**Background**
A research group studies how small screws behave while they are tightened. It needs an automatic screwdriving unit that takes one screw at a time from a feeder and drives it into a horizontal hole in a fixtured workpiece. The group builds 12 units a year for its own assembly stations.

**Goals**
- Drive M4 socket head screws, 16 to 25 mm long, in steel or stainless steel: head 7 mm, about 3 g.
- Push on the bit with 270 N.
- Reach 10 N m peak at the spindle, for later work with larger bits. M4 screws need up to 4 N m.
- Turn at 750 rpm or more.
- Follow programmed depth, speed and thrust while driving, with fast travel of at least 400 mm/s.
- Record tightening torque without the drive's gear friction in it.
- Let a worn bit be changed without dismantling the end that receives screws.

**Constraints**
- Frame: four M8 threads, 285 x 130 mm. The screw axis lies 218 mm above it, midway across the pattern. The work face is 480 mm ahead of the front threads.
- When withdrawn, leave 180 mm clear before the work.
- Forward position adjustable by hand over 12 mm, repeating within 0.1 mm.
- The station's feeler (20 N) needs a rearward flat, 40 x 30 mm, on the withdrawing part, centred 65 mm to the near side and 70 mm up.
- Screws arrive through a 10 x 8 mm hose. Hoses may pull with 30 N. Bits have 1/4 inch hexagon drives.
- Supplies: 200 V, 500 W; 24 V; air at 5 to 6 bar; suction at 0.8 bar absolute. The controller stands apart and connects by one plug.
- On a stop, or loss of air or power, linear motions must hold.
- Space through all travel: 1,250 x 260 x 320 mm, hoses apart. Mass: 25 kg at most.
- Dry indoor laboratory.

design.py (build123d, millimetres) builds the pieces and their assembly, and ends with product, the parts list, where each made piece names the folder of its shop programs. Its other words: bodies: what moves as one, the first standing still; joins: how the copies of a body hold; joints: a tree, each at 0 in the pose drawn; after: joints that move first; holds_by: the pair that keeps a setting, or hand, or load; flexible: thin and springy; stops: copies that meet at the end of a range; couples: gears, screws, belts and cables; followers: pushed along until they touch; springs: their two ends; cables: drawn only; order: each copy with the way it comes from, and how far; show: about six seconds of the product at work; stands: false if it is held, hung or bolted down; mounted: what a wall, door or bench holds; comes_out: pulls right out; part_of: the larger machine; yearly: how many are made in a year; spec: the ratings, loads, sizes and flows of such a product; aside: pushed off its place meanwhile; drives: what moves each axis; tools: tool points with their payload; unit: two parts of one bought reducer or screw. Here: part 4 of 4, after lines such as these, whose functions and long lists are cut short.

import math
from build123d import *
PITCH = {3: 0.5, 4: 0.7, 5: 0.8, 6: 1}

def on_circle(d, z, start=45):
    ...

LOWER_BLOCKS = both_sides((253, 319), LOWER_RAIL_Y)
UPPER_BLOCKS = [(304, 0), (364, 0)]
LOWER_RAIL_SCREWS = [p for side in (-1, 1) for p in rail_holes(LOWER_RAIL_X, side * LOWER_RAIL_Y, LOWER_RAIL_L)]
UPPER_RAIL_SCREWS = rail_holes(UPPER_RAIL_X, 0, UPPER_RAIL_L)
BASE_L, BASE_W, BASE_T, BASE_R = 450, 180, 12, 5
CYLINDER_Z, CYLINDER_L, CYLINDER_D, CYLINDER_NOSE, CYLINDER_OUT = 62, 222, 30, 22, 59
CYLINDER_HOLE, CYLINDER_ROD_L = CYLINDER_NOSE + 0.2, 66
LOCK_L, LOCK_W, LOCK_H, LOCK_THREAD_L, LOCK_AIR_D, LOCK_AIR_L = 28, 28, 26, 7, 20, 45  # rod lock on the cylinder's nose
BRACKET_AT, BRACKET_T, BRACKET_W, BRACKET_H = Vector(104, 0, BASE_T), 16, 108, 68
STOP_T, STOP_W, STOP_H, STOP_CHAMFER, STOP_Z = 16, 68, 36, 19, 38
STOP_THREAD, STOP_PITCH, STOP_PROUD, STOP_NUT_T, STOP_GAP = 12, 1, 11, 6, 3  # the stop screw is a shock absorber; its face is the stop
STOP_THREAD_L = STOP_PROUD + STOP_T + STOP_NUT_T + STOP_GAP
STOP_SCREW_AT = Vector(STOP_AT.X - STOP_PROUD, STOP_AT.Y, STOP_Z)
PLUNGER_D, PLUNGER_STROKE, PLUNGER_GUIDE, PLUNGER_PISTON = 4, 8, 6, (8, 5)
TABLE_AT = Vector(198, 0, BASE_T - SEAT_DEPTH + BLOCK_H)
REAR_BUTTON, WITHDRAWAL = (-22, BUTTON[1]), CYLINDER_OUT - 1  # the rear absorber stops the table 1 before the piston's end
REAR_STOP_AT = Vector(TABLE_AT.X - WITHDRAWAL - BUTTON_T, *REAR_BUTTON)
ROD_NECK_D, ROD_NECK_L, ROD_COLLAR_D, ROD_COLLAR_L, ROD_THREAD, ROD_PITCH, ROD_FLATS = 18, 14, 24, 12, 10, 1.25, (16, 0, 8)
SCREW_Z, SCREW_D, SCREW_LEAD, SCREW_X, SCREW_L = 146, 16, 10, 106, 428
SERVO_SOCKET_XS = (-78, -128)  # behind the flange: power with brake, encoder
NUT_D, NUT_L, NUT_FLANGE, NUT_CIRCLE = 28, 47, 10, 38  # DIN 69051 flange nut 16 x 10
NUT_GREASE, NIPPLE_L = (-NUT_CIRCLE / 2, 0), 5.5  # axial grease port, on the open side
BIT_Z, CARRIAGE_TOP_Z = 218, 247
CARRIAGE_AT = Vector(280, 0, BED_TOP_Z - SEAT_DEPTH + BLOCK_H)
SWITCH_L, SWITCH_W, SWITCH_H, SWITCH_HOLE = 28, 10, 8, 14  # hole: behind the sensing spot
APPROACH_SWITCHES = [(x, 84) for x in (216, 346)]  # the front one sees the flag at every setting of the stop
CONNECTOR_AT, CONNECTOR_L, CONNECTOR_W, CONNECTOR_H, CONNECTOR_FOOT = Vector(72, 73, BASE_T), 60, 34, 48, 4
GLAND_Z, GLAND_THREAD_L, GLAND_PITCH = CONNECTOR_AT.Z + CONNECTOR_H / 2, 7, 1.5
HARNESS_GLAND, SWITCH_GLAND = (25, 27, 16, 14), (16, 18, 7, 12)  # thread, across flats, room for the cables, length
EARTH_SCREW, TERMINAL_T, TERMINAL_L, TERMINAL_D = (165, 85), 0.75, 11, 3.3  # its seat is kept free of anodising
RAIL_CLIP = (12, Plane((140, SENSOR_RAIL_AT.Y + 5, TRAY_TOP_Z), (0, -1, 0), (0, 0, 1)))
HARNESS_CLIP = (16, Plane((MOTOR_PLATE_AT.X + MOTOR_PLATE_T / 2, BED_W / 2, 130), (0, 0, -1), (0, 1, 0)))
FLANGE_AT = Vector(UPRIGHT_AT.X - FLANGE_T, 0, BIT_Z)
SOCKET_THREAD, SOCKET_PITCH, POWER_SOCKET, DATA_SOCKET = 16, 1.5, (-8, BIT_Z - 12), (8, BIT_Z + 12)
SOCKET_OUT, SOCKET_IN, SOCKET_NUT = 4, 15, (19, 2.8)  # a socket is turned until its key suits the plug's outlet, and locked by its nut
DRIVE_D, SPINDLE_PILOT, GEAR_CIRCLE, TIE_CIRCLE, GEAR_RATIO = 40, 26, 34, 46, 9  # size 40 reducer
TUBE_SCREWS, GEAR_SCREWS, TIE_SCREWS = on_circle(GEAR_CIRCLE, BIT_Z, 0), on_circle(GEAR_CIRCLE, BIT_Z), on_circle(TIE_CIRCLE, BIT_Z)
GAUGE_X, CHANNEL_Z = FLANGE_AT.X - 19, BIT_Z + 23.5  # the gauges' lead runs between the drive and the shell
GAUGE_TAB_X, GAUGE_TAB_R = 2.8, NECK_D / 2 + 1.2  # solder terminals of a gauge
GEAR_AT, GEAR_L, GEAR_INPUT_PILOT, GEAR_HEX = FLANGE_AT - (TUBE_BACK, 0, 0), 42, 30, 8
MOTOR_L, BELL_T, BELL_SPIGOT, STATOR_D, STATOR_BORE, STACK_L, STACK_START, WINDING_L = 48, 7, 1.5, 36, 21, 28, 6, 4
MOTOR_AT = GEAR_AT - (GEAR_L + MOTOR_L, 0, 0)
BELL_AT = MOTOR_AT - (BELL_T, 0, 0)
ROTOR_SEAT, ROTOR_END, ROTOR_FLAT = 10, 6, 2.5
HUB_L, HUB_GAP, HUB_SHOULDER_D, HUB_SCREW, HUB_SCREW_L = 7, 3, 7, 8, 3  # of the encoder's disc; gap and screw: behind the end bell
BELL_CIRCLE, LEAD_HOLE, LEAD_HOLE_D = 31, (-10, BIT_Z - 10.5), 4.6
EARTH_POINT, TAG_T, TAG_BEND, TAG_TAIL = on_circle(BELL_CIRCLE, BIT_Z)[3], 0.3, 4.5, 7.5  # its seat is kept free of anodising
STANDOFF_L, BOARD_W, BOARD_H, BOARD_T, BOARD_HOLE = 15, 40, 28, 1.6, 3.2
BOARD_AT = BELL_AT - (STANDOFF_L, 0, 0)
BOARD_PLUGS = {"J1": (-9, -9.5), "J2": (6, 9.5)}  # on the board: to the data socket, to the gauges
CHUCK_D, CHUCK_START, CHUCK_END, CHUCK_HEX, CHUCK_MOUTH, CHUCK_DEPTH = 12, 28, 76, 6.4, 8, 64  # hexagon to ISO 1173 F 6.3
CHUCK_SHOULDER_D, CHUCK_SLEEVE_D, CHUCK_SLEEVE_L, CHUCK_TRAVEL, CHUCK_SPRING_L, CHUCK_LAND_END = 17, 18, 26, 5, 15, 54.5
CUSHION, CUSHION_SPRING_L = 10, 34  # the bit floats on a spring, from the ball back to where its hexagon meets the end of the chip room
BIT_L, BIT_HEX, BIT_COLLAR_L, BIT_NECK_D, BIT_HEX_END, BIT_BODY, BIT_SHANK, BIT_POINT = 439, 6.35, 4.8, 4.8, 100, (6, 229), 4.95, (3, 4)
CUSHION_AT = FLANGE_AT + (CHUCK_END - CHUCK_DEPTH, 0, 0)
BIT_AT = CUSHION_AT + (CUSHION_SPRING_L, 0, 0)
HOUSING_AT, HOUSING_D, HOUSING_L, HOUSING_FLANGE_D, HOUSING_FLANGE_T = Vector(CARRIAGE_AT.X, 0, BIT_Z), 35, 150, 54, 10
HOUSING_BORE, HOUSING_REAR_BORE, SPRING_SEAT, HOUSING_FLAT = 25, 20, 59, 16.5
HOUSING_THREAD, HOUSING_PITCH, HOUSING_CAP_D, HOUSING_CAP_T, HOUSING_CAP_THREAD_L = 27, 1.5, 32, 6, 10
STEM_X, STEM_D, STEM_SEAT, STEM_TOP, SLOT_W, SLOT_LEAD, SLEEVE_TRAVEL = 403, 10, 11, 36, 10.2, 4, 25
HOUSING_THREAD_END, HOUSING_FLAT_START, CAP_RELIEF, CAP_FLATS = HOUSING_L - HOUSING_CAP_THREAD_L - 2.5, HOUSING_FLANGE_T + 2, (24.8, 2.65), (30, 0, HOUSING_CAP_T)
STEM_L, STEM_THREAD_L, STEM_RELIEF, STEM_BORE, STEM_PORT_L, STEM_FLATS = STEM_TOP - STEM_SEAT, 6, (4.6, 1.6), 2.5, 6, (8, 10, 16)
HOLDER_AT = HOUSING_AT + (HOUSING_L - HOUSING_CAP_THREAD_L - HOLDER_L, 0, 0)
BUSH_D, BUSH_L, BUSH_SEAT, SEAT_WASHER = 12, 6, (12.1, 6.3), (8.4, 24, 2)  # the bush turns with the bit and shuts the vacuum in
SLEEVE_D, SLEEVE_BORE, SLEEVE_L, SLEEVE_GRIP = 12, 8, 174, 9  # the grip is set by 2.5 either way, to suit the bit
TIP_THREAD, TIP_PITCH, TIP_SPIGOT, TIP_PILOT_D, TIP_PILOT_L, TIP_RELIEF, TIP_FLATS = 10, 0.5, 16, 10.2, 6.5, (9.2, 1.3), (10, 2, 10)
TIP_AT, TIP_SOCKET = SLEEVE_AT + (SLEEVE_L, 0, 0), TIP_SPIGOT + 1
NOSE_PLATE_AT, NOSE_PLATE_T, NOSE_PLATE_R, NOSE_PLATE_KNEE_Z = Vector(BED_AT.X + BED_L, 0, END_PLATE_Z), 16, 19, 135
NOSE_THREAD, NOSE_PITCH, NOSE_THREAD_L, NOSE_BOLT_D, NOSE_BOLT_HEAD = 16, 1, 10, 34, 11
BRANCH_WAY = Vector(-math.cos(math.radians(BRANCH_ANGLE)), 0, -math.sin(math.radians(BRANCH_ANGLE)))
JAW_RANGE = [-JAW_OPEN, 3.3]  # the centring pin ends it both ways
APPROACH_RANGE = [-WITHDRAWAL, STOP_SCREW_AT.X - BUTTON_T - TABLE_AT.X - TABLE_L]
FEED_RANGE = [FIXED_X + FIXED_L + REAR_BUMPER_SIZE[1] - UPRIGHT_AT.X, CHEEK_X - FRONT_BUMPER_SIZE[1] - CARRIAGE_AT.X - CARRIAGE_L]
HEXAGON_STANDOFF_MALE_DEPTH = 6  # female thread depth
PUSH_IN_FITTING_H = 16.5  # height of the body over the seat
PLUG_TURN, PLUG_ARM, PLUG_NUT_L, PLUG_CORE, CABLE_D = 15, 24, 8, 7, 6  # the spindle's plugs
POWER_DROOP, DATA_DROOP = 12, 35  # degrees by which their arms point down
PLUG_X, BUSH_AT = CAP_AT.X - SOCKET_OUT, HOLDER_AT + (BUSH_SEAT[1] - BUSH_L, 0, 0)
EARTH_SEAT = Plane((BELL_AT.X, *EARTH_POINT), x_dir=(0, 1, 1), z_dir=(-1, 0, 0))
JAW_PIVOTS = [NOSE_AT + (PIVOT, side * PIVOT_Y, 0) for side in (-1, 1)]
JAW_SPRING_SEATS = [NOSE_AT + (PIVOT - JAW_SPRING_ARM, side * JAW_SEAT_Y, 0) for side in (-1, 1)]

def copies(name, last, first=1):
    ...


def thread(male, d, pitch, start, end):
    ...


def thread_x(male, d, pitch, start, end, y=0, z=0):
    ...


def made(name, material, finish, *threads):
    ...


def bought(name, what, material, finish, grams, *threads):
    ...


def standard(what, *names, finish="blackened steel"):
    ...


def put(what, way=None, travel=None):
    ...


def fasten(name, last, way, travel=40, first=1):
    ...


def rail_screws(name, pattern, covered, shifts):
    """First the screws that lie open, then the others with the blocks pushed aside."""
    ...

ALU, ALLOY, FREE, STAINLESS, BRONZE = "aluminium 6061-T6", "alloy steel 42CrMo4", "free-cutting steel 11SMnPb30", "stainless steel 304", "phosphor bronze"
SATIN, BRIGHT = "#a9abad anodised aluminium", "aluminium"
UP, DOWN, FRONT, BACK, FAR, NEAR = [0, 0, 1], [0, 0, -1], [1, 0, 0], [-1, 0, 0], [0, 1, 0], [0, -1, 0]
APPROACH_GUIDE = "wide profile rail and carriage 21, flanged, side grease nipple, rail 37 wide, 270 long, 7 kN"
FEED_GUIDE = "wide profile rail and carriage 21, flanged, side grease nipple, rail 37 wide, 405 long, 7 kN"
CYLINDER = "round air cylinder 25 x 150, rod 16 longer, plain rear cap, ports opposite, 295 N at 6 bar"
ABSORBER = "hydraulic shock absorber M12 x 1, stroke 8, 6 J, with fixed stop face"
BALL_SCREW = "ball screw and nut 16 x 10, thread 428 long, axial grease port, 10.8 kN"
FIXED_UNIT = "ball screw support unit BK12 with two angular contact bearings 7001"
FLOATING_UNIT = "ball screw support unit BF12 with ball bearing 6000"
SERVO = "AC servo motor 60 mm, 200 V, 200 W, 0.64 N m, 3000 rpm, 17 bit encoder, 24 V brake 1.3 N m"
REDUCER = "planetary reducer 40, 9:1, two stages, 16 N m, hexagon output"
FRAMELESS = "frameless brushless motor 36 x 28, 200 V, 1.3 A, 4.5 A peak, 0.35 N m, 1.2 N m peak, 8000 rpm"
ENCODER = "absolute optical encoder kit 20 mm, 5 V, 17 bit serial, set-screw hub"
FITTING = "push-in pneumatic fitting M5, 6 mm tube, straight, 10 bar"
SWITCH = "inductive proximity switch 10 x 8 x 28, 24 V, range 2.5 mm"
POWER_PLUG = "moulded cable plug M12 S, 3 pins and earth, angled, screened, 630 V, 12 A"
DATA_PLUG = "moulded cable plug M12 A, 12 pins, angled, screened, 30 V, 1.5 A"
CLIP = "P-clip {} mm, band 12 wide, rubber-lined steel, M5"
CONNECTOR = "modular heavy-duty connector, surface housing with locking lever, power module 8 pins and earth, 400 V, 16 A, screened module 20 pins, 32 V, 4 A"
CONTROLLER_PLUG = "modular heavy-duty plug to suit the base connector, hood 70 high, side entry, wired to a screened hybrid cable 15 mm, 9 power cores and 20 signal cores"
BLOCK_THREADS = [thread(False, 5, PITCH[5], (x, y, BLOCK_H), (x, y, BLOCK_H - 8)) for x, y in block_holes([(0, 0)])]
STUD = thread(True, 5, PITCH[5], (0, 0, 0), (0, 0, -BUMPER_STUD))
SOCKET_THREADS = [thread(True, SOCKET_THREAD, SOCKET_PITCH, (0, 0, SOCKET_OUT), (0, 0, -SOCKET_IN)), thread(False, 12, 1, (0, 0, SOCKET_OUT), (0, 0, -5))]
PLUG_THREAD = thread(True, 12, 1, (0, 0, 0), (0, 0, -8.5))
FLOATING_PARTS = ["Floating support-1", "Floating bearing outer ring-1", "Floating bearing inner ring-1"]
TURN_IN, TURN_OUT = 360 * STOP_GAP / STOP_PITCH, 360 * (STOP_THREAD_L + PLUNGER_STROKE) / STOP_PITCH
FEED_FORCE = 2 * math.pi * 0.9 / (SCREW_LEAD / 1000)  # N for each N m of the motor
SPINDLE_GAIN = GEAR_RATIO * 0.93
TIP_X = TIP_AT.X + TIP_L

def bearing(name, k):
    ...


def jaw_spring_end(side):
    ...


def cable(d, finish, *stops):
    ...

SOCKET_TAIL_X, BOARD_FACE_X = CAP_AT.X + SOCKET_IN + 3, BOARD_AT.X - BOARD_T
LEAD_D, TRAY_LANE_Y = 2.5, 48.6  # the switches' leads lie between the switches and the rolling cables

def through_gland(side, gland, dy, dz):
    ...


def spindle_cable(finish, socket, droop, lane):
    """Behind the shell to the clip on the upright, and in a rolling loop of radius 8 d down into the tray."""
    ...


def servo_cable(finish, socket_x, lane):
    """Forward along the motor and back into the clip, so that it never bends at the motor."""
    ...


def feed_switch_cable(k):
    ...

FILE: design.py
def approach_switch_cable(k):
    (x, y), lane, floor = APPROACH_SWITCHES[k], 77 - 2.6 * k, BASE_T + 1.3
    tail = x + SWITCH_W / 2 - SWITCH_L
    return cable(LEAD_D, "black rubber", ("base", (tail, y, BASE_T + SWITCH_H / 2), BACK), ("base", (tail - 25, lane, floor), BACK), ("base", (155, lane, floor), BACK),
                 *through_gland(1, SWITCH_GLAND, -2.6 * k + 0.6, -1.1))


def service_loop(x, side):
    """Slack under the end cap, so that it lifts off with its sockets wired."""
    return [("carriage", (x, 0, BIT_Z + side * 22), [0, -side, 0]), ("carriage", (x, -side * 12, BIT_Z + side * 12), [0, 0, -side]), ("carriage", (x, -side * 2, BIT_Z + side * 2), [0, side, 0])]


def power_pin(k):
    return "carriage", Vector(SOCKET_TAIL_X, *POWER_SOCKET) + Vector(0, 2.75, 0).rotate(Axis.X, 90 * k), BACK


def phase_lead(k, finish):
    y, z = LEAD_HOLE[0] + 0.8 * math.cos(math.radians(120 * k)), LEAD_HOLE[1] + 0.8 * math.sin(math.radians(120 * k))
    return cable(1.3, finish, ("carriage", (MOTOR_AT.X + STACK_START - WINDING_L, y, z), BACK), ("carriage", (BELL_AT.X - 1, y, z), BACK),
                 ("carriage", (BOARD_AT.X, y, z - 6), BACK), *service_loop(SOCKET_TAIL_X + 7 + 1.5 * k, -1), power_pin(k))


def gauge_tab(side):
    return Vector(GAUGE_X + GAUGE_TAB_X, 0, BIT_Z + side * GAUGE_TAB_R)


def board_plug(name):
    u, v = BOARD_PLUGS[name]
    return Vector(BOARD_FACE_X, -u, BIT_Z + v)


def gauge_lead(lane, *start):
    """From a half bridge, over the drive, to the board."""
    end = board_plug("J2") + (0, lane, 0)
    return cable(1.2, "grey rubber", *start, ("carriage", (GAUGE_X - 10, lane, CHANNEL_Z), BACK), ("carriage", (BOARD_FACE_X - 4, end.Y, CHANNEL_Z), BACK),
                 ("carriage", end + (-11, 0, 7), DOWN), ("carriage", end, FRONT))


product = {
    "name": "Fixtured automatic screwdriving unit with servo feed",
    "yearly": 12,
    "part_of": "screw assembly station",
    "stands": False,
    "mounted": ["Base plate-1"],
    "pieces": {
        **made("Base plate", ALU, SATIN), **made("Gusset", ALU, SATIN),
        **made("Cylinder bracket", ALU, SATIN, thread_x(False, STOP_THREAD, STOP_PITCH, 0, BRACKET_T, REAR_BUTTON[0], REAR_BUTTON[1] - BASE_T)),
        **made("Stop block", ALU, SATIN, thread_x(False, STOP_THREAD, STOP_PITCH, 0, STOP_T, 0, STOP_Z - BASE_T)),
        **made("Handwheel", ALU, "#94786a anodised aluminium"),
        **made("Table", ALU, SATIN), **made("Striker block", ALU, SATIN), **made("Riser", ALU, SATIN),
        **made("Rod coupling", FREE, "blackened steel", thread_x(False, ROD_THREAD, ROD_PITCH, 0, ROD_NECK_L + ROD_COLLAR_L)),
        **made("Bed", ALU, SATIN), **made("Motor plate", ALU, SATIN), **made("Rear pedestal", ALU, SATIN), **made("Front pedestal", ALU, SATIN),
        **made("Sensor rail", ALU, SATIN), **made("Cable tray", "aluminium 6063-T6", SATIN),
        **made("Post", ALU, BRIGHT), **made("Hose shelf", ALU, BRIGHT), **made("Flag", "steel DC01", "zinc steel"),
        **made("Carriage plate", ALU, BRIGHT), **made("Rib", ALU, BRIGHT), **made("Upright", ALU, BRIGHT),
        **made("Spindle flange", ALU, BRIGHT), **made("Shell", "aluminium 6063-T6", "#0878d2 anodised aluminium"), **made("Tie rod", FREE, "blackened steel"), **made("End cap", ALU, BRIGHT),
        **made("Torque tube", "aluminium 7075-T6", BRIGHT), **made("Output shaft", ALLOY, "steel"), **made("Bearing spacer", FREE, "steel"),
        **made("Chuck sleeve", ALLOY, "blackened steel"), **made("Chuck spring", "spring steel", "steel"), **made("Cushion spring", "spring steel", "steel"),
        **made("Motor housing", ALU, BRIGHT), **made("End bell", ALU, BRIGHT), **made("Rotor shaft", ALLOY, "steel"),
        **made("Amplifier board", "FR4", "green"),
        **made("Sleeve housing", ALU, BRIGHT, thread_x(False, HOUSING_THREAD, HOUSING_PITCH, HOUSING_THREAD_END, HOUSING_L)),
        **made("Housing cap", BRONZE, "nickel", thread_x(True, HOUSING_THREAD, HOUSING_PITCH, -HOUSING_CAP_THREAD_L, -CAP_RELIEF[1])),
        **made("Sleeve spring", "spring steel", "steel"),
        **made("Sleeve holder", BRONZE, "bronze", thread(False, 6, PITCH[6], (STEM_X - HOLDER_AT.X, 0, STEM_SEAT), (STEM_X - HOLDER_AT.X, 0, 4))),
        **made("Vacuum stem", "stainless steel 303", "stainless steel", thread_x(True, 6, PITCH[6], -STEM_THREAD_L, -STEM_RELIEF[1])),
        **made("Sleeve tube", STAINLESS, "stainless steel", thread_x(False, TIP_THREAD, TIP_PITCH, SLEEVE_L - TIP_PILOT_L - 0.5, SLEEVE_L - TIP_SOCKET)),
        **made("Seal bush", FREE, "blackened steel"),
        **made("Tip tube", ALLOY, "ground steel", thread_x(True, TIP_THREAD, TIP_PITCH, -TIP_SPIGOT, -TIP_PILOT_L - TIP_RELIEF[1])),
        **made("Guide bush", BRONZE, "bronze"), **made("Depth collar", "stainless steel 303", "stainless steel"),
        **made("Nose plate", ALU, SATIN),
        **made("Nose bolt", BRONZE, "nickel", thread_x(True, NOSE_THREAD, NOSE_PITCH, NOSE_PLATE_T, NOSE_PLATE_T + NOSE_THREAD_L)),
        **made("Nose body", ALLOY, "nickel", thread_x(False, NOSE_THREAD, NOSE_PITCH, 0, NOSE_THREAD_L + 2)),
        **made("Feed tube", STAINLESS, "stainless steel"), **made("Hose clamp", ALU, SATIN),
        **made("Jaw", "tool steel O1", "bright steel"),  # O1 stands for SKD11
        **made("Jaw spring", "spring steel", "steel"),

        **bought("Approach rail", APPROACH_GUIDE, "bearing steel", "#4a4c54 steel", 780),
        **bought("Approach block", APPROACH_GUIDE, "bearing steel", "ground steel", 250, *BLOCK_THREADS),
        **bought("Feed rail", FEED_GUIDE, "bearing steel", "ground steel", 1175),
        **bought("Feed block", FEED_GUIDE, "bearing steel", "ground steel", 250, *BLOCK_THREADS),
        **bought("Air cylinder", CYLINDER, "stainless steel 304 and aluminium", "stainless steel", 270, thread_x(True, CYLINDER_NOSE, 1.5, 0, 22)),
        **bought("Piston rod", CYLINDER, "stainless steel", "chrome", 185, thread_x(True, ROD_THREAD, ROD_PITCH, CYLINDER_ROD_L - 22, CYLINDER_ROD_L)),
        **bought("Rod lock", "rod lock for a round cylinder 25, rod 10, spring applied, air released, holds 400 N", "aluminium and steel", "aluminium", 110,
                 thread_x(False, CYLINDER_NOSE, 1.5, 0, LOCK_THREAD_L)),
        **bought("Shock absorber", ABSORBER, "steel", "blackened steel", 30, thread_x(True, STOP_THREAD, STOP_PITCH, 0, STOP_THREAD_L)),
        **bought("Plunger", ABSORBER, "hardened steel", "chrome", 3),
        **bought("Rest button", "rest button DIN 6321 A, 16 x 5, shank 8 n6", "hardened steel", "ground steel", 11),
        **bought("Rear bumper", "urethane bumper 15 x 30, stud M5", "rubber", "grey rubber", 9, STUD),
        **bought("Front bumper", "urethane bumper 12 x 15, stud M5", "rubber", "grey rubber", 4, STUD),
        **bought("Ball screw", BALL_SCREW, "bearing steel", "bright steel", 660, thread_x(True, 12, 1, -38, -26)),
        **bought("Ball nut", BALL_SCREW, "bearing steel", "grey steel", 240, thread_x(False, 6, PITCH[6], -NUT_FLANGE, NIPPLE_L + 2 - NUT_FLANGE, *NUT_GREASE)),
        **bought("Grease nipple", "grease nipple DIN 71412 A, M6 x 1, straight", "steel", "zinc steel", 2.5, thread(True, 6, PITCH[6], (0, 0, 0), (0, 0, -NIPPLE_L))),
        **bought("Fixed support", FIXED_UNIT, "steel", "black paint", 270), **bought("Fixed support cover", FIXED_UNIT, "steel", "black paint", 30),
        **bought("Fixed bearing outer ring", FIXED_UNIT, "bearing steel", "steel", 14), **bought("Fixed bearing inner ring", FIXED_UNIT, "bearing steel", "steel", 7),
        **bought("Fixed bearing collar", FIXED_UNIT, "steel", "steel", 5),
        **bought("Bearing lock nut", "bearing lock nut M12 x 1", "steel", "blackened steel", 12, thread(False, 12, 1, (0, 0, 0), (0, 0, 8))),
        **bought("Floating support", FLOATING_UNIT, "steel", "black paint", 250),

        **bought("Floating bearing outer ring", FLOATING_UNIT, "bearing steel", "steel", 13), **bought("Floating bearing inner ring", FLOATING_UNIT, "bearing steel", "steel", 6),
        **bought("Coupling", "double disc clamp coupling 32 x 35, bores 14 and 10, 4 N m", "aluminium", "aluminium", 60),
        **bought("Feed motor flange", SERVO, "aluminium", "aluminium", 150), **bought("Feed motor", SERVO, "steel and copper", "#25272d paint", 1240),
        **bought("Feed motor shaft", SERVO, "steel", "steel", 60), **bought("Feed motor cover screw", SERVO, "steel", "zinc steel", 0.3),
        **bought("Reducer housing", REDUCER, "steel", "blackened steel", 210,
                 *[thread_x(False, 3, PITCH[3], 0, -7, y, z) for y, z in on_circle(GEAR_CIRCLE, 0)],
                 *[thread_x(False, 3, PITCH[3], -GEAR_L, 7 - GEAR_L, y, z) for y, z in on_circle(TIE_CIRCLE, 0)]),
        **bought("Reducer carrier", REDUCER, "steel", "steel", 110), **bought("Reducer sun", REDUCER, "steel", "steel", 14),
        **bought("Spindle stator", FRAMELESS, "laminated silicon steel and copper", "copper", 160),
        **bought("Spindle rotor", FRAMELESS, "steel ring with neodymium magnets", "nickel", 54),
        **bought("Encoder reader", ENCODER, "PBT", "black plastic", 3),
        **bought("Encoder disc", ENCODER, "aluminium", "chrome", 1.5, thread(False, 3, PITCH[3], (-HUB_SCREW, 0, ROTOR_FLAT + HUB_SCREW_L), (-HUB_SCREW, 0, ROTOR_FLAT))),
        **bought("Lead sleeve", "silicone grommet sleeve 3 x 4.5 x 8.5", "silicone", "black rubber", 0.1),
        **bought("Strain gauge", "foil strain gauge, shear half bridge, 1000 ohm", "polyimide", "#c8841e plastic", 0.05),
        **bought("Bit", "feeder bit, hexagon 3 mm, ground round shank 4.95, drive E 6.3, 439 long, cut to order", "hardened tool steel S2", "steel", 90),
        **bought("Spring seat", "large or penny washer ISO7093 M8, 24 x 2, zinc steel", "mild steel", "zinc steel", 6.23),
        **bought("Cable clip", CLIP.format(RAIL_CLIP[0]), "mild steel", "zinc steel", 5.9),
        "Cable clip liner": {"bought": CLIP.format(RAIL_CLIP[0]), "material": "rubber EPDM", "finish": "black rubber", "grams": 1.3, "flexible": True},
        **bought("Harness clip", CLIP.format(HARNESS_CLIP[0]), "mild steel", "zinc steel", 6.8),
        "Harness clip liner": {"bought": CLIP.format(HARNESS_CLIP[0]), "material": "rubber EPDM", "finish": "black rubber", "grams": 1.7, "flexible": True},
        **bought("Clip spacer", "round spacer M5 x 10, 10 across, aluminium", "aluminium", "aluminium", 1.5),
        **bought("Circlip", "shaft circlip DIN 471 10 x 1, groove 9.6 x 1.1", "spring steel", "blackened spring steel", 0.43),
        "Snap ring": {"bought": "round wire snap ring DIN 7993 A12, on a shaft 12, wire 1", "material": "spring steel", "finish": "steel", "grams": 0.21, "flexible": True},
        **bought("Standoff", "male-female hexagon standoff M3 x 15 + 6, 5.5 across flats, brass", "brass", "brass", 3.3,
                 thread(True, 3, PITCH[3], (0, 0, 0), (0, 0, -6)), thread(False, 3, PITCH[3], (0, 0, STANDOFF_L), (0, 0, STANDOFF_L - HEXAGON_STANDOFF_MALE_DEPTH))),
        **bought("Vacuum fitting", FITTING, "brass", "nickel", 10.8, thread(True, 5, PITCH[5], (0, 0, 0), (0, 0, -4))),
        **bought("Vacuum fitting collar", FITTING, "pom", "#4a9ad8 plastic", 0.26),
        **bought("Power socket", "circular connector M12 S, 3 pins and earth, panel, 630 V, 12 A", "brass, nickel plated", "nickel", 21, *SOCKET_THREADS),
        **bought("Data socket", "circular connector M12 A, 12 pins, panel, 30 V, 1.5 A", "brass, nickel plated", "nickel", 21, *SOCKET_THREADS),
        **bought("Socket nut", "connector lock nut M16 x 1.5, 19 across flats", "brass, nickel plated", "nickel", 2.7,
                 thread(False, SOCKET_THREAD, SOCKET_PITCH, (0, 0, 0), (0, 0, SOCKET_NUT[1]))),
        **bought("Power plug insert", POWER_PLUG, "brass, nickel plated", "nickel", 14, PLUG_THREAD), **bought("Power plug", POWER_PLUG, "TPU", "dark grey plastic", 2),
        **bought("Data plug insert", DATA_PLUG, "brass, nickel plated", "nickel", 14, PLUG_THREAD), **bought("Data plug", DATA_PLUG, "TPU", "dark grey plastic", 2),
        **bought("Connector lever", CONNECTOR, "aluminium", "grey paint", 7),
        **bought("Controller plug", CONTROLLER_PLUG, "aluminium", "grey paint", 150),
        **bought("Controller cable", CONTROLLER_PLUG, "copper and polyurethane", "black rubber", 35),
        **bought("Base connector", CONNECTOR, "aluminium", "grey paint", 143,
                 *[thread_x(False, d, GLAND_PITCH, side * CONNECTOR_L / 2, side * (CONNECTOR_L / 2 - GLAND_THREAD_L - 1), 0, CONNECTOR_H / 2)
                   for side, (d, *_) in ((-1, HARNESS_GLAND), (1, SWITCH_GLAND))]),
        **bought("Harness gland", "EMC cable gland M25 x 1.5, multi-hole seal", "brass, nickel plated", "nickel", 42, thread(True, HARNESS_GLAND[0], GLAND_PITCH, (0, 0, 0), (0, 0, -GLAND_THREAD_L))),
        **bought("Switch gland", "cable gland M16 x 1.5, multi-hole seal", "brass, nickel plated", "nickel", 20, thread(True, SWITCH_GLAND[0], GLAND_PITCH, (0, 0, 0), (0, 0, -GLAND_THREAD_L))),
        **bought("Earth terminal", "crimp ring terminal M4, 1.5 mm2", "copper, tinned", "tin", 0.6), **bought("Earth tag", "solder tag M3, bent 90 degrees", "brass, tinned", "tin", 0.12),
        **bought("Approach switch", SWITCH, "PBT", "black plastic", 6), **bought("Feed switch", SWITCH, "PBT", "black plastic", 6),
        **bought("Pivot pin", "hardened dowel pin 3 m6 x 20, steel, ISO 8734", "hardened steel, 60 HRC", "ground steel", 1.1),
        **bought("Centring pin", "hardened dowel pin 2.5 m6 x 20, steel, ISO 8734", "hardened steel, 60 HRC", "ground steel", 0.8),
        **standard("BEARING 688", "Rotor bearing inner ring", "Rotor bearing outer ring", finish="steel"),
        **standard("BEARING 6900", "Output bearing inner ring", "Output bearing outer ring", finish="steel"),
        **standard("BALL 3.5", "Chuck ball", finish="steel"),
        **standard("ISO2338 5x16", "Bracket dowel", "Riser dowel", "Bed dowel", "End dowel", "Upright dowel", finish="steel"),
        **standard("ISO2338 3x12", "Nose dowel", finish="steel"),
        **standard("ISO4035 M10x1.25", "Rod nut", finish="zinc steel"), **standard("ISO4035 M12x1", "Stop lock nut", finish="zinc steel"),
        **standard("ISO4026 M4x8", "Set screw", finish="steel"), **standard("ISO4026 M4x5", "Sleeve screw", finish="steel"),
        **standard("ISO4026 M4x6", "Collar screw", finish="steel"), **standard("ISO4026 M3x3", "Hub screw", finish="steel"),
        **standard("ISO7089 M5", "Clip washer", finish="zinc steel"), **standard("ISO4762 M4x12", "Earth screw", finish="zinc steel"),
        **standard("ISO4762 M3x6", "Tag screw", finish="zinc steel"),
        **standard("ISO4762 M3x8", "Table flag screw", "Carriage flag screw", "Encoder screw"), **standard("ISO4762 M3x6", "Board screw"),
        **standard("ISO4762 M3x10", "Approach switch screw", "Reducer screw"),
        **standard("ISO4762 M3x12", "Torque tube screw", "Shell screw", "Feed switch screw"), **standard("ISO4762 M3x16", "Cap screw"), **standard("ISO4762 M3x60", "Tie screw"),
        **standard("ISO4762 M4x12", "Connector screw", "Tray screw"), **standard("ISO4762 M4x16", "Approach rail screw", "Feed rail screw", "Clamp screw"),
        **standard("ISO4762 M4x20", "Housing screw", finish="zinc steel"), **standard("ISO4762 M5x12", "Carriage screw", "Harness screw"),
        **standard("ISO4762 M5x16", "Table screw", "Shelf screw", "Rib screw", "Upright screw", "Rail clip screw"),
        **standard("ISO4762 M5x20", "Nut screw", "Motor screw"), **standard("ISO4762 M5x20", "Flange screw", finish="zinc steel"),
        **standard("ISO4762 M5x25", "Sensor rail screw", "Carriage clip screw"), **standard("ISO4762 M5x35", "Post screw"), **standard("ISO4762 M6x16", "Short bed screw"),
        **standard("ISO4762 M6x20", "Base screw", "Gusset screw", "Striker screw", "End screw"),
        **standard("ISO4762 M6x55", "Long bed screw"), **standard("ISO4762 M6x60", "Support screw"),
    },
    "bodies": {
        "base": ["Base plate-1"],
        "stop screw": ["Shock absorber-1", "Handwheel-1", "Set screw-1"],
        "plunger": ["Plunger-1"],
        "rear plunger": ["Plunger-2"],
        "lock nut": ["Stop lock nut-1"],
        # the piston rod and its coupling float in the riser, 0.2 along and 0.5 across
        "slide": ["Table-1", "Rest button-1", "Rest button-2", "Striker block-1", "Riser-1", "Bed-1", "Piston rod-1", "Rod nut-1", "Rod coupling-1", "Flag-1", "Feed rail-1", "Rear pedestal-1", "Front pedestal-1",
                  "Fixed support-1", "Fixed support cover-1", "Floating support-1", "Floating bearing outer ring-1", "Motor plate-1", "Feed motor flange-1", "Feed motor-1",
                  "Sensor rail-1", "Cable tray-1", "Post-1", "Hose shelf-1", "Nose plate-1", "Nose bolt-1", "Nose body-1", "Feed tube-1", "Hose clamp-1", "Rear bumper-1", "Front bumper-1",
                  "Cable clip-1", "Cable clip liner-1", "Clip washer-1", "Rail clip screw-1", "Harness clip-1", "Harness clip liner-1", "Clip washer-3", "Harness screw-1",
                  *copies("Approach block", 4), *copies("Table screw", 16), *copies("Striker screw", 2), *copies("Table flag screw", 2), *copies("Riser dowel", 2),
                  *copies("Bed dowel", 2), *copies("Long bed screw", 6), *copies("Short bed screw", 2), *copies("Feed rail screw", 16), *copies("Tray screw", 2),
                  *copies("Fixed bearing outer ring", 2), *copies("Support screw", 6), *copies("End dowel", 4), *copies("End screw", 4), *copies("Motor screw", 4),
                  *copies("Sensor rail screw", 2), *copies("Feed switch", 3), *copies("Feed switch screw", 3), *copies("Post screw", 2), *copies("Shelf screw", 2),
                  *copies("Nose dowel", 2), *copies("Pivot pin", 2), *copies("Centring pin", 2), *copies("Jaw spring", 2), *copies("Clamp screw", 2), *copies("Feed motor cover screw", 8)],
        "ball screw": ["Ball screw-1", "Bearing lock nut-1", "Floating bearing inner ring-1", "Circlip-1", "Coupling-1", "Feed motor shaft-1",
                       *copies("Fixed bearing inner ring", 2), *copies("Fixed bearing collar", 2)],
        "carriage": ["Carriage plate-1", "Upright-1", "Ball nut-1", "Flag-2", "Spindle flange-1", "Torque tube-1", "Reducer housing-1", "Motor housing-1", "Spindle stator-1",
                     "End bell-1", "Lead sleeve-1", "Encoder reader-1", "Amplifier board-1", "Shell-1", "End cap-1", "Power socket-1", "Data socket-1", "Power plug-1", "Data plug-1",
                     "Power plug insert-1", "Data plug insert-1", "Sleeve housing-1", "Housing cap-1", "Sleeve spring-1", "Grease nipple-1", "Earth tag-1", "Tag screw-1",
                     "Cable clip-2", "Cable clip liner-2", "Clip spacer-1", "Clip washer-2", "Carriage clip screw-1", *copies("Tie rod", 4), *copies("Socket nut", 2),
                     *copies("Feed block", 2), *copies("Carriage screw", 8), *copies("Rib", 2), *copies("Rib screw", 2), *copies("Upright dowel", 2), *copies("Upright screw", 4),
                     *copies("Nut screw", 4), *copies("Carriage flag screw", 2), *copies("Flange screw", 4), *copies("Torque tube screw", 4), *copies("Strain gauge", 2),
                     *copies("Reducer screw", 4), *copies("Rotor bearing outer ring", 2), *copies("Tie screw", 4), *copies("Encoder screw", 2), *copies("Standoff", 2),
                     *copies("Board screw", 2), *copies("Shell screw", 4), *copies("Cap screw", 4), *copies("Output bearing outer ring", 2), *copies("Housing screw", 4)],
        # the chuck ball also rises 0.8 in its hole when the bit is changed
        "spindle": ["Output shaft-1", "Reducer carrier-1", "Bearing spacer-1", "Circlip-2", "Chuck spring-1", "Snap ring-1", "Chuck ball-1", "Cushion spring-1",
                    *copies("Output bearing inner ring", 2)],
        "bit": ["Bit-1"],
        "rotor": ["Rotor shaft-1", "Spindle rotor-1", "Reducer sun-1", "Encoder disc-1", "Hub screw-1", *copies("Rotor bearing inner ring", 2)],
        "chuck sleeve": ["Chuck sleeve-1"],
        "sleeve": ["Sleeve holder-1", "Vacuum stem-1", "Vacuum fitting-1", "Sleeve tube-1", "Tip tube-1", "Guide bush-1", "Depth collar-1", "Spring seat-1", "Sleeve screw-1", "Collar screw-1"],
        "seal bush": ["Seal bush-1"],
        "release collar": ["Vacuum fitting collar-1"],
        "near jaw": ["Jaw-1"],
        "far jaw": ["Jaw-2"],
    },
    "joins": [
        *[[pin, "Base plate-1", "press"] for pin in copies("Bracket dowel", 2)],
        *[[pin, "Table-1", "press"] for pin in copies("Riser dowel", 2)],
        *[[pin, "Riser-1", "press"] for pin in copies("Bed dowel", 2)],
        *[[pin, "Bed-1", "press"] for pin in copies("End dowel", 4)],
        *[[pin, "Carriage plate-1", "press"] for pin in copies("Upright dowel", 2)],
        *[[pin, "Nose body-1", "press"] for pin in copies("Nose dowel", 2) + copies("Pivot pin", 2) + copies("Centring pin", 2)],
        *[[ring, "Rotor shaft-1", "press"] for ring in copies("Rotor bearing inner ring", 2)],
        *[[ring, "Output shaft-1", "press"] for ring in copies("Output bearing inner ring", 2)],
        *[[gauge, "Torque tube-1", "glue"] for gauge in copies("Strain gauge", 2)],
        ["Floating bearing inner ring-1", "Ball screw-1", "press"], ["Rest button-1", "Table-1", "press"], ["Rest button-2", "Table-1", "press"], ["Guide bush-1", "Tip tube-1", "press"],
        ["Coupling-1", "Ball screw-1", "clamp"], ["Coupling-1", "Feed motor shaft-1", "clamp"], ["Hose clamp-1", "Feed tube-1", "clamp"],
        ["Circlip-1", "Ball screw-1", "snap"], ["Circlip-2", "Output shaft-1", "snap"], ["Snap ring-1", "Output shaft-1", "snap"],
        ["Spindle stator-1", "Motor housing-1", "glue"], ["Spindle rotor-1", "Rotor shaft-1", "glue"],
        ["Lead sleeve-1", "End bell-1", "glue"],
        ["Feed tube-1", "Nose body-1", "solder"],  # tin-silver: tube and nose stay hard
    ],
    "joints": [
        {"name": "stop setting", "type": "screw", "on": "base", "moves": "stop screw", "at": STOP_SCREW_AT, "axis": FRONT, "pitch": STOP_PITCH,
         "range": [-TURN_IN, TURN_OUT], "comes_out": True, "after": {"stop lock": TURN_IN}, "holds_by": ["Stop lock nut-1", "Stop block-1"]},
        {"name": "stop lock", "type": "screw", "on": "stop screw", "moves": "lock nut", "at": STOP_SCREW_AT, "axis": FRONT, "pitch": STOP_PITCH, "range": [0, TURN_IN]},
        {"name": "plunger", "type": "slide", "on": "stop screw", "moves": "plunger", "at": STOP_SCREW_AT, "axis": FRONT, "range": [0, PLUNGER_STROKE]},
        {"name": "rear plunger", "type": "slide", "on": "base", "moves": "rear plunger", "at": REAR_STOP_AT, "axis": BACK, "range": [0, PLUNGER_STROKE]},
        # the approach's front end follows the stop's setting, from 3 shorter to 11 longer
        {"name": "approach", "type": "slide", "on": "base", "moves": "slide", "at": [LOWER_BLOCKS[0][0], 0, TABLE_AT.Z], "axis": FRONT, "range": APPROACH_RANGE},
        {"name": "feed", "type": "slide", "on": "slide", "moves": "carriage", "at": [UPPER_BLOCKS[0][0], 0, CARRIAGE_AT.Z], "axis": FRONT, "range": FEED_RANGE},  # bumper to bumper
        {"name": "feed screw", "type": "hinge", "on": "slide", "moves": "ball screw", "at": [SCREW_X, 0, SCREW_Z], "axis": FRONT},
        {"name": "spindle", "type": "hinge", "on": "carriage", "moves": "spindle", "at": FLANGE_AT, "axis": FRONT},
        {"name": "spindle rotor", "type": "hinge", "on": "carriage", "moves": "rotor", "at": MOTOR_AT, "axis": FRONT},
        {"name": "chuck", "type": "slide", "on": "spindle", "moves": "chuck sleeve", "at": BIT_AT, "axis": FRONT, "range": [-CHUCK_TRAVEL, 0]},
        {"name": "cushion", "type": "slide", "on": "spindle", "moves": "bit", "at": BIT_AT, "axis": FRONT, "range": [-CUSHION, 0]},
        {"name": "compliance", "type": "slide", "on": "carriage", "moves": "sleeve", "at": HOLDER_AT, "axis": FRONT, "range": [-SLEEVE_TRAVEL, 0]},
        {"name": "seal bush", "type": "hinge", "on": "sleeve", "moves": "seal bush", "at": BUSH_AT, "axis": FRONT},
        {"name": "tube release", "type": "slide", "on": "sleeve", "moves": "release collar", "at": [STEM_X, 0, BIT_Z + STEM_TOP + PUSH_IN_FITTING_H], "axis": DOWN, "range": [0, 1]},
        {"name": "near jaw", "type": "hinge", "on": "slide", "moves": "near jaw", "at": JAW_PIVOTS[0], "axis": DOWN, "range": JAW_RANGE},
        {"name": "far jaw", "type": "hinge", "on": "slide", "moves": "far jaw", "at": JAW_PIVOTS[1], "axis": UP, "range": JAW_RANGE},
    ],
    "stops": [
        {"joint": "approach", "at": APPROACH_RANGE[0], "between": ["Rest button-2", "Shock absorber-2"]},
        {"joint": "approach", "at": APPROACH_RANGE[1], "between": ["Rest button-1", "Shock absorber-1"]},
        {"joint": "feed", "at": FEED_RANGE[0], "between": ["Upright-1", "Rear bumper-1"]},
        {"joint": "feed", "at": FEED_RANGE[1], "between": ["Carriage plate-1", "Front bumper-1"]},
        {"joint": "compliance", "at": 0, "between": ["Sleeve holder-1", "Housing cap-1"]},
        {"joint": "compliance", "at": -SLEEVE_TRAVEL, "between": ["Vacuum stem-1", "Sleeve housing-1"]},
        {"joint": "cushion", "at": 0, "between": ["Bit-1", "Chuck ball-1"]},
        {"joint": "cushion", "at": -CUSHION, "between": ["Bit-1", "Output shaft-1"]},
        {"joint": "chuck", "at": 0, "between": ["Chuck sleeve-1", "Snap ring-1"]},
        {"joint": "chuck", "at": -CHUCK_TRAVEL, "between": ["Chuck sleeve-1", "Output shaft-1"]},
    ],
    "couples": [
        {"follows": "feed screw", "drive": "feed", "ratio": -360 / SCREW_LEAD, "between": ["Ball screw-1", "Ball nut-1"], "unit": True},
        {"follows": "spindle rotor", "drive": "spindle", "ratio": GEAR_RATIO, "between": ["Reducer sun-1", "Reducer carrier-1"], "unit": True},
        {"follows": "seal bush", "drive": "spindle", "ratio": 1, "between": ["Seal bush-1", "Bit-1"]},  # a sliding hexagon, not gears
    ],
    "followers": [
        {"joint": "plunger", "between": ["Plunger-1", "Rest button-1"], "toward": -1},
        {"joint": "rear plunger", "between": ["Plunger-2", "Rest button-2"], "toward": -1},
        {"joint": "near jaw", "between": ["Jaw-1", "Tip tube-1"], "toward": -1},
        {"joint": "far jaw", "between": ["Jaw-2", "Tip tube-1"], "toward": -1},
    ],
    "springs": [
        {"copy": "Sleeve spring-1", "from": ["carriage", HOUSING_AT + (SPRING_SEAT, 0, 0)], "to": ["sleeve", HOLDER_AT - (SEAT_WASHER[2], 0, 0)]},
        {"copy": "Chuck spring-1", "from": ["spindle", FLANGE_AT + (CHUCK_START, 0, 0)], "to": ["chuck sleeve", FLANGE_AT + (CHUCK_START + CHUCK_SPRING_L, 0, 0)]},
        {"copy": "Cushion spring-1", "from": ["spindle", CUSHION_AT], "to": ["bit", BIT_AT]},
        {"copy": "Jaw spring-1", "from": ["slide", JAW_SPRING_SEATS[0]], "to": ["near jaw", jaw_spring_end(-1)]},
        {"copy": "Jaw spring-2", "from": ["slide", JAW_SPRING_SEATS[1]], "to": ["far jaw", jaw_spring_end(1)]},
    ],
    "drives": [
        {"joint": "approach", "by": ["Air cylinder-1", "Piston rod-1"], "rated": 247, "peak": 295, "speed": 400, "brake": True},  # pull and push at 6 bar; the brake is the rod lock
        {"joint": "feed", "by": ["Feed motor-1", "Feed motor shaft-1"], "rated": round(0.64 * FEED_FORCE), "peak": round(1.91 * FEED_FORCE), "speed": 3000 / 60 * SCREW_LEAD, "brake": True},
        {"joint": "spindle", "by": ["Spindle stator-1", "Spindle rotor-1"], "rated": round(0.35 * SPINDLE_GAIN, 1), "peak": round(1.2 * SPINDLE_GAIN), "speed": round(8000 * 6 / GEAR_RATIO), "brake": False},
    ],
    "tools": [{"on": "Bit-1", "at": BIT_AT + (BIT_L, 0, 0), "payload_kg": 0.003}],
    # The controller stands in its own cabinet and plugs into the base connector
    # 200 V three-phase, 1.6 A (4.8 A peak), from the feed amplifier: feed motor, by the orange motor cable (4 x 0.5 mm2 with earth).
    # 24 V, 0.3 A, from that amplifier's brake relay: feed brake, by a further pair in the same cable.
    # 5 V, 0.2 A, from that amplifier's encoder port: feed encoder, by the green motor cable.
    # 200 V three-phase, 1.3 A (4.5 A peak), from the spindle amplifier: stator, by the orange spindle cable (4 x 0.5 mm2 with earth) and three phase leads.
    # 5 V, 0.1 A, from that amplifier's encoder port: spindle encoder, by the green spindle cable and the encoder lead. The amplifier is taught its commutation offset once.
    # 12 V, 20 mA, from its torque input: amplifier board, by the same cable; the board gives the gauge bridge 5 V, 5 mA, by a lead to each half.
    # The torque comes back on a screened pair of its own, 0.22 V a N m; the controller tares it before each screw and checks its span by the board's shunt.
    # 24 V, 50 mA, from the PLC: five proximity switches, each by its own three-core lead to an input.
    # The station's two-channel stop button drops both amplifiers' safe-torque-off inputs and the air dump valve; the brake and the rod lock set.
    # Each rail is fused in the cabinet. Base plate, feed motor and spindle motor each have an earth core from the base connector.
    # Fitted on site, with their valves: 6 bar through flow controls, set to 400 mm/s, to both cylinder ports, and to the rod lock, which is vented once the table is on its stop;
    # 25 l/min of suction to the vacuum fitting, a 10 x 8 screw hose in the clamp, and the guard over the open screw and slides.
    # The feed amplifier is limited to 360 N; at 5 bar, cylinder and rod lock hold 645 N.
    "cables": [
        spindle_cable("#d96a1e rubber", POWER_SOCKET, POWER_DROOP, -CABLE_D / 2), spindle_cable("#2f6b46 rubber", DATA_SOCKET, DATA_DROOP, CABLE_D / 2),
        servo_cable("#d96a1e rubber", SERVO_SOCKET_XS[0], -CABLE_D / 2), servo_cable("#2f6b46 rubber", SERVO_SOCKET_XS[1], CABLE_D / 2),
        *[feed_switch_cable(k) for k in range(3)], *[approach_switch_cable(k) for k in range(2)],
        *[phase_lead(k, finish) for k, finish in enumerate(("red rubber", "yellow rubber", "black rubber"))],
        cable(1.3, "green rubber", ("carriage", EARTH_SEAT.from_local_coords((TAG_BEND, 0, TAG_TAIL)), DOWN), ("carriage", (BOARD_AT.X - 2, 12, BIT_Z - 17), BACK),
              ("carriage", (SOCKET_TAIL_X + 13, -4, BIT_Z - 22), NEAR), ("carriage", (SOCKET_TAIL_X + 13, -17, BIT_Z - 10), UP),
              ("carriage", (SOCKET_TAIL_X + 13, -8, BIT_Z + 2), FAR), ("carriage", (SOCKET_TAIL_X + 12, 1, BIT_Z - 7), DOWN), power_pin(3)),
        cable(LEAD_D, "green rubber", ("base", (EARTH_SCREW[0] - TERMINAL_L, EARTH_SCREW[1], BASE_T + TERMINAL_D / 2), BACK), *through_gland(1, SWITCH_GLAND, 0.6, 1.6)),
        cable(2, "grey rubber", ("carriage", (BELL_AT.X - 6, 10, BIT_Z + 10), UP), ("carriage", (BOARD_AT.X, 10, BIT_Z + 19), BACK), *service_loop(SOCKET_TAIL_X + 11, 1),
              ("carriage", (SOCKET_TAIL_X, DATA_SOCKET[0], DATA_SOCKET[1] + 2.75), BACK)),
        cable(1.5, "grey rubber", ("carriage", board_plug("J1"), BACK), ("carriage", (BOARD_FACE_X - 8, 12, BIT_Z + 4), UP), *service_loop(SOCKET_TAIL_X + 8.5, 1),
              ("carriage", (SOCKET_TAIL_X, DATA_SOCKET[0], DATA_SOCKET[1] - 2.75), BACK)),
        gauge_lead(-0.7, ("carriage", gauge_tab(1), UP)),
        gauge_lead(0.7, ("carriage", gauge_tab(-1), FAR), ("carriage", (GAUGE_X + GAUGE_TAB_X, GAUGE_TAB_R + 1, BIT_Z), UP)),
    ],
    # Screws and the stem go in with a medium thread locker, which also seals the stem. The gauge bridge is zeroed, and calibrated with a lever and weights, before the cap goes on.
    # Rails and blocks are pressed to their reference edges. Supports, ball nut and nose plate are tightened with the carriage run up to them.
    "order": [
        put("Base plate-1"),
        fasten("Bracket dowel", 2, UP), put("Cylinder bracket-1", UP, 30), fasten("Gusset", 2, UP, 80), put("Stop block-1", UP, 30),
        fasten("Base screw", 8, DOWN), fasten("Gusset screw", 2, FRONT),
        put(copies("Approach rail", 2) + copies("Approach block", 4), UP, 40),
        *rail_screws("Approach", LOWER_RAIL_SCREWS, (240, 360), {1: -53, 2: -53, 3: 81, 4: 81}),
        put(["Air cylinder-1", "Piston rod-1"], BACK, 130), put("Rod lock-1", FRONT, 115),
        put(["Shock absorber-2", "Plunger-2"], FRONT, 40), put("Stop lock nut-2", FRONT, 30),
        put(["Shock absorber-1", "Plunger-1"], FRONT, 40), put("Stop lock nut-1", FRONT, 30), put("Handwheel-1", FRONT, 20), put("Set screw-1", UP, 30),
        put("Base connector-1", UP, 40), fasten("Connector screw", 2, UP), put("Harness gland-1", BACK, 20), put("Switch gland-1", FRONT, 20),
        put("Earth terminal-1", UP, 20), put("Earth screw-1", UP, 40), fasten("Approach switch", 2, UP, 20), fasten("Approach switch screw", 2, UP),
        {"group": "table", "steps": [put("Table-1"), put("Rest button-1", FRONT, 15), put("Rest button-2", BACK, 15), put("Striker block-1", UP, 20), fasten("Striker screw", 2, DOWN)]},
        {"put": ["@table"], "path": [[40, 0, 0], [0, 0, 80]]}, fasten("Table screw", 16, UP), put("Rod nut-1", FRONT, 30), put("Rod coupling-1", FRONT, 30),
        put("Flag-1", FAR, 30), fasten("Table flag screw", 2, FAR),
        fasten("Riser dowel", 2, UP), put("Riser-1", UP, 50), fasten("Bed dowel", 2, UP), put("Bed-1", UP, 30), fasten("Long bed screw", 6, UP, 70), fasten("Short bed screw", 2, UP),
        put(["Feed rail-1"] + copies("Feed block", 2), UP, 40), *rail_screws("Feed", UPPER_RAIL_SCREWS, (280, 400), {1: -70, 2: 70}),
        put("Carriage plate-1", UP, 30), fasten("Carriage screw", 8, UP), fasten("Rib", 2, UP), fasten("Rib screw", 2, UP),
        fasten("Upright dowel", 2, BACK, 20), put("Upright-1", BACK, 30), fasten("Upright screw", 4, BACK),
        put(["Rear pedestal-1", "Front pedestal-1"], UP, 40), put("Rear bumper-1", FRONT, 15), put("Front bumper-1", BACK, 15),
        {"group": "ball screw", "steps": [
            put(["Ball screw-1", "Ball nut-1"]), put("Fixed bearing collar-2", BACK, 70), put("Fixed support-1", BACK, 70), put(bearing("Fixed", 2), BACK, 60),
            put(bearing("Fixed", 1), BACK, 50), put("Fixed support cover-1", BACK, 40), put("Fixed bearing collar-1", BACK, 40), put("Bearing lock nut-1", BACK, 30)]},
        put("@ball screw", BACK, 480), fasten("Nut screw", 4, BACK), put("Grease nipple-1", BACK, 20),
        put(FLOATING_PARTS, FRONT, 40), put("Circlip-1", FRONT, 20), fasten("Support screw", 6, UP, 80), put("Coupling-1", BACK, 30),
        fasten("End dowel", 2, BACK, 20), put("Motor plate-1", BACK, 30), fasten("End screw", 2, BACK),
        put(["Feed motor flange-1", "Feed motor-1", "Feed motor shaft-1", *copies("Feed motor cover screw", 8)], BACK, 50), fasten("Motor screw", 4, BACK, 140),
        put("Flag-2", FAR, 30), fasten("Carriage flag screw", 2, FAR),
        put("Sensor rail-1", FAR, 30), fasten("Sensor rail screw", 2, FAR), put("Cable tray-1", FAR, 40), fasten("Tray screw", 2, UP),
        fasten("Feed switch", 3, UP, 20), fasten("Feed switch screw", 3, UP),
        {"group": "spindle", "steps": [
            put("Torque tube-1"), put("Strain gauge-1", UP, 20), put("Strain gauge-2", DOWN, 20),
            put(["Reducer housing-1", "Reducer carrier-1", "Reducer sun-1"], BACK, 20),
            *[{"put": [f"Reducer screw-{k}"], "path": [[12, 0, 0], [0, y, z - BIT_Z]]} for k, (y, z) in enumerate(GEAR_SCREWS, 1)],
            put("Motor housing-1", BACK, 20), put("Spindle stator-1", BACK, 50),
            {"group": "rotor", "steps": [put("Rotor shaft-1"), put("Spindle rotor-1", BACK, 60), put(bearing("Rotor", 1), BACK, 30), put(bearing("Rotor", 2), FRONT, 30)]},
            put("@rotor", BACK, 70),
            put("End bell-1", BACK, 30), put("Lead sleeve-1", BACK, 15), fasten("Tie screw", 4, BACK, 70),
            put(["Encoder reader-1", "Encoder disc-1"], BACK, 20), fasten("Encoder screw", 2, BACK), put("Hub screw-1", UP, 20),
            put("Earth tag-1", BACK, 20), put("Tag screw-1", BACK, 40), fasten("Standoff", 2, BACK, 20),
            put("Amplifier board-1", BACK, 20), fasten("Board screw", 2, BACK),
            {"group": "output", "steps": [
                put("Output shaft-1"), put(bearing("Output", 2), BACK, 80), put("Bearing spacer-1", BACK, 70), put(bearing("Output", 1), BACK, 50), put("Circlip-2", BACK, 45),
                put("Cushion spring-1", FRONT, 70), put("Chuck spring-1", FRONT, 55), put("Chuck ball-1", UP, 15), put("Chuck sleeve-1", FRONT, 50), put("Snap ring-1", FRONT, 30)]},
            put("@output", FRONT, 80), put("Spindle flange-1", FRONT, 85), fasten("Torque tube screw", 4, FRONT),
            fasten("Tie rod", 4, BACK, 180), fasten("Shell screw", 4, FRONT), put("Shell-1", BACK, 180),
            {"group": "cap", "steps": [put("End cap-1"), put(["Power socket-1", "Data socket-1"], BACK, 30), fasten("Socket nut", 2, BACK, 15)]},
            put("@cap", BACK, 20), fasten("Cap screw", 4, BACK)]},
        {"put": ["@spindle"], "path": [[-80, 0, 0], [0, 0, 150]]}, fasten("Flange screw", 4, FRONT),
        put("Sleeve housing-1", FRONT, 60), fasten("Housing screw", 4, FRONT, 170), put("Sleeve spring-1", FRONT, 100), put("Spring seat-1", FRONT, 60),
        {"group": "sleeve", "steps": [
            put("Sleeve tube-1"), put("Sleeve holder-1", BACK, 20), put("Sleeve screw-1", UP, 20), put("Seal bush-1", BACK, 20)]},
        put("@sleeve", FRONT, 60), put("Vacuum stem-1", UP, 30), put(["Vacuum fitting-1", "Vacuum fitting collar-1"], UP, 20),
        put("Housing cap-1", FRONT, 175), put("Depth collar-1", FRONT, 120), put("Collar screw-1", UP, 20),
        {**put("Bit-1", FRONT, BIT_L + 10), "aside": {"Chuck sleeve-1": [-CHUCK_TRAVEL, 0, 0], "Chuck ball-1": [0, 0, 0.8]}},
        {"group": "tip", "steps": [put("Tip tube-1"), put("Guide bush-1", BACK, 20)]}, put("@tip", FRONT, 185),
        {"group": "nose", "steps": [
            put("Nose body-1"), put("Feed tube-1", list(BRANCH_WAY), 20), put("Jaw spring-1", NEAR, 20), put("Jaw spring-2", FAR, 20),
            put("Jaw-1", NEAR, 30), put("Jaw-2", FAR, 30), fasten("Pivot pin", 2, UP, 30), fasten("Centring pin", 2, UP, 30), fasten("Nose dowel", 2, BACK, 20),
            {"put": ["Nose plate-1"], "path": [[-7, 0, 0], [-20, 0, -9], [-70, 0, 0]]}, put("Nose bolt-1", BACK, 40), put("Hose clamp-1", BACK, 25), fasten("Clamp screw", 2, UP, 20)]},
        fasten("End dowel", 4, FRONT, 20, 3), put("@nose", FRONT, 230), fasten("End screw", 4, FRONT, first=3),
        put("Post-1", FAR, 30), fasten("Post screw", 2, FAR, 50), put("Hose shelf-1", UP, 20), fasten("Shelf screw", 2, UP),
        put(["Power plug-1", "Power plug insert-1"], BACK, 20), put(["Data plug-1", "Data plug insert-1"], BACK, 20),
        put(["Cable clip-1", "Cable clip liner-1"], UP, 30), put("Clip washer-1", UP, 20), put("Rail clip screw-1", UP, 40),
        put("Clip spacer-1", FAR, 20), put(["Cable clip-2", "Cable clip liner-2"], FAR, 20), put("Clip washer-2", FAR, 20), put("Carriage clip screw-1", FAR, 40),
        put(["Harness clip-1", "Harness clip liner-1"], FAR, 20), put("Clip washer-3", FAR, 20), put("Harness screw-1", FAR, 40),
        put(["Controller plug-1", "Controller cable-1"], FAR, 40), put("Connector lever-1", UP, 20),
    ],
    "show": [
        {"move": {"feed": -115, "approach": APPROACH_RANGE[0]}, "seconds": 1.2},
        {"move": {"approach": APPROACH_RANGE[1]}, "seconds": 1},
        {"move": {"feed": 70, "spindle": 720}, "seconds": 1.2},
        {"move": {"feed": 78, "compliance": -8, "cushion": -4, "spindle": 1080}, "seconds": 0.4},
        {"move": {"feed": 85, "compliance": -10, "spindle": 4680}, "seconds": 1.2, "steady": True},
        {"move": {"feed": 0, "compliance": 0, "cushion": 0, "approach": 0}, "seconds": 1.2},
    ],
    "spec": {
        "grams": 21000,
        "size": [893, 250, 273],
        "volts": 200, "watts": 500,
        # 10 N m is the spindle's peak; the 3 mm bit that is fitted is run to 4 N m
        "loads": [{"on": "Bit-1", "newtons": 270, "way": BACK, "at": BIT_AT + (BIT_L, 0, 0)}, {"joint": "spindle", "newton_metres": 10}],
        "flows": [{"of": "air", "bar": 0.8, "in": [TIP_X - 0.5, 2.5, BIT_Z], "out": [STEM_X, 0, BIT_Z + STEM_TOP + 10]}],  # suction, 0.8 bar absolute
    },
}
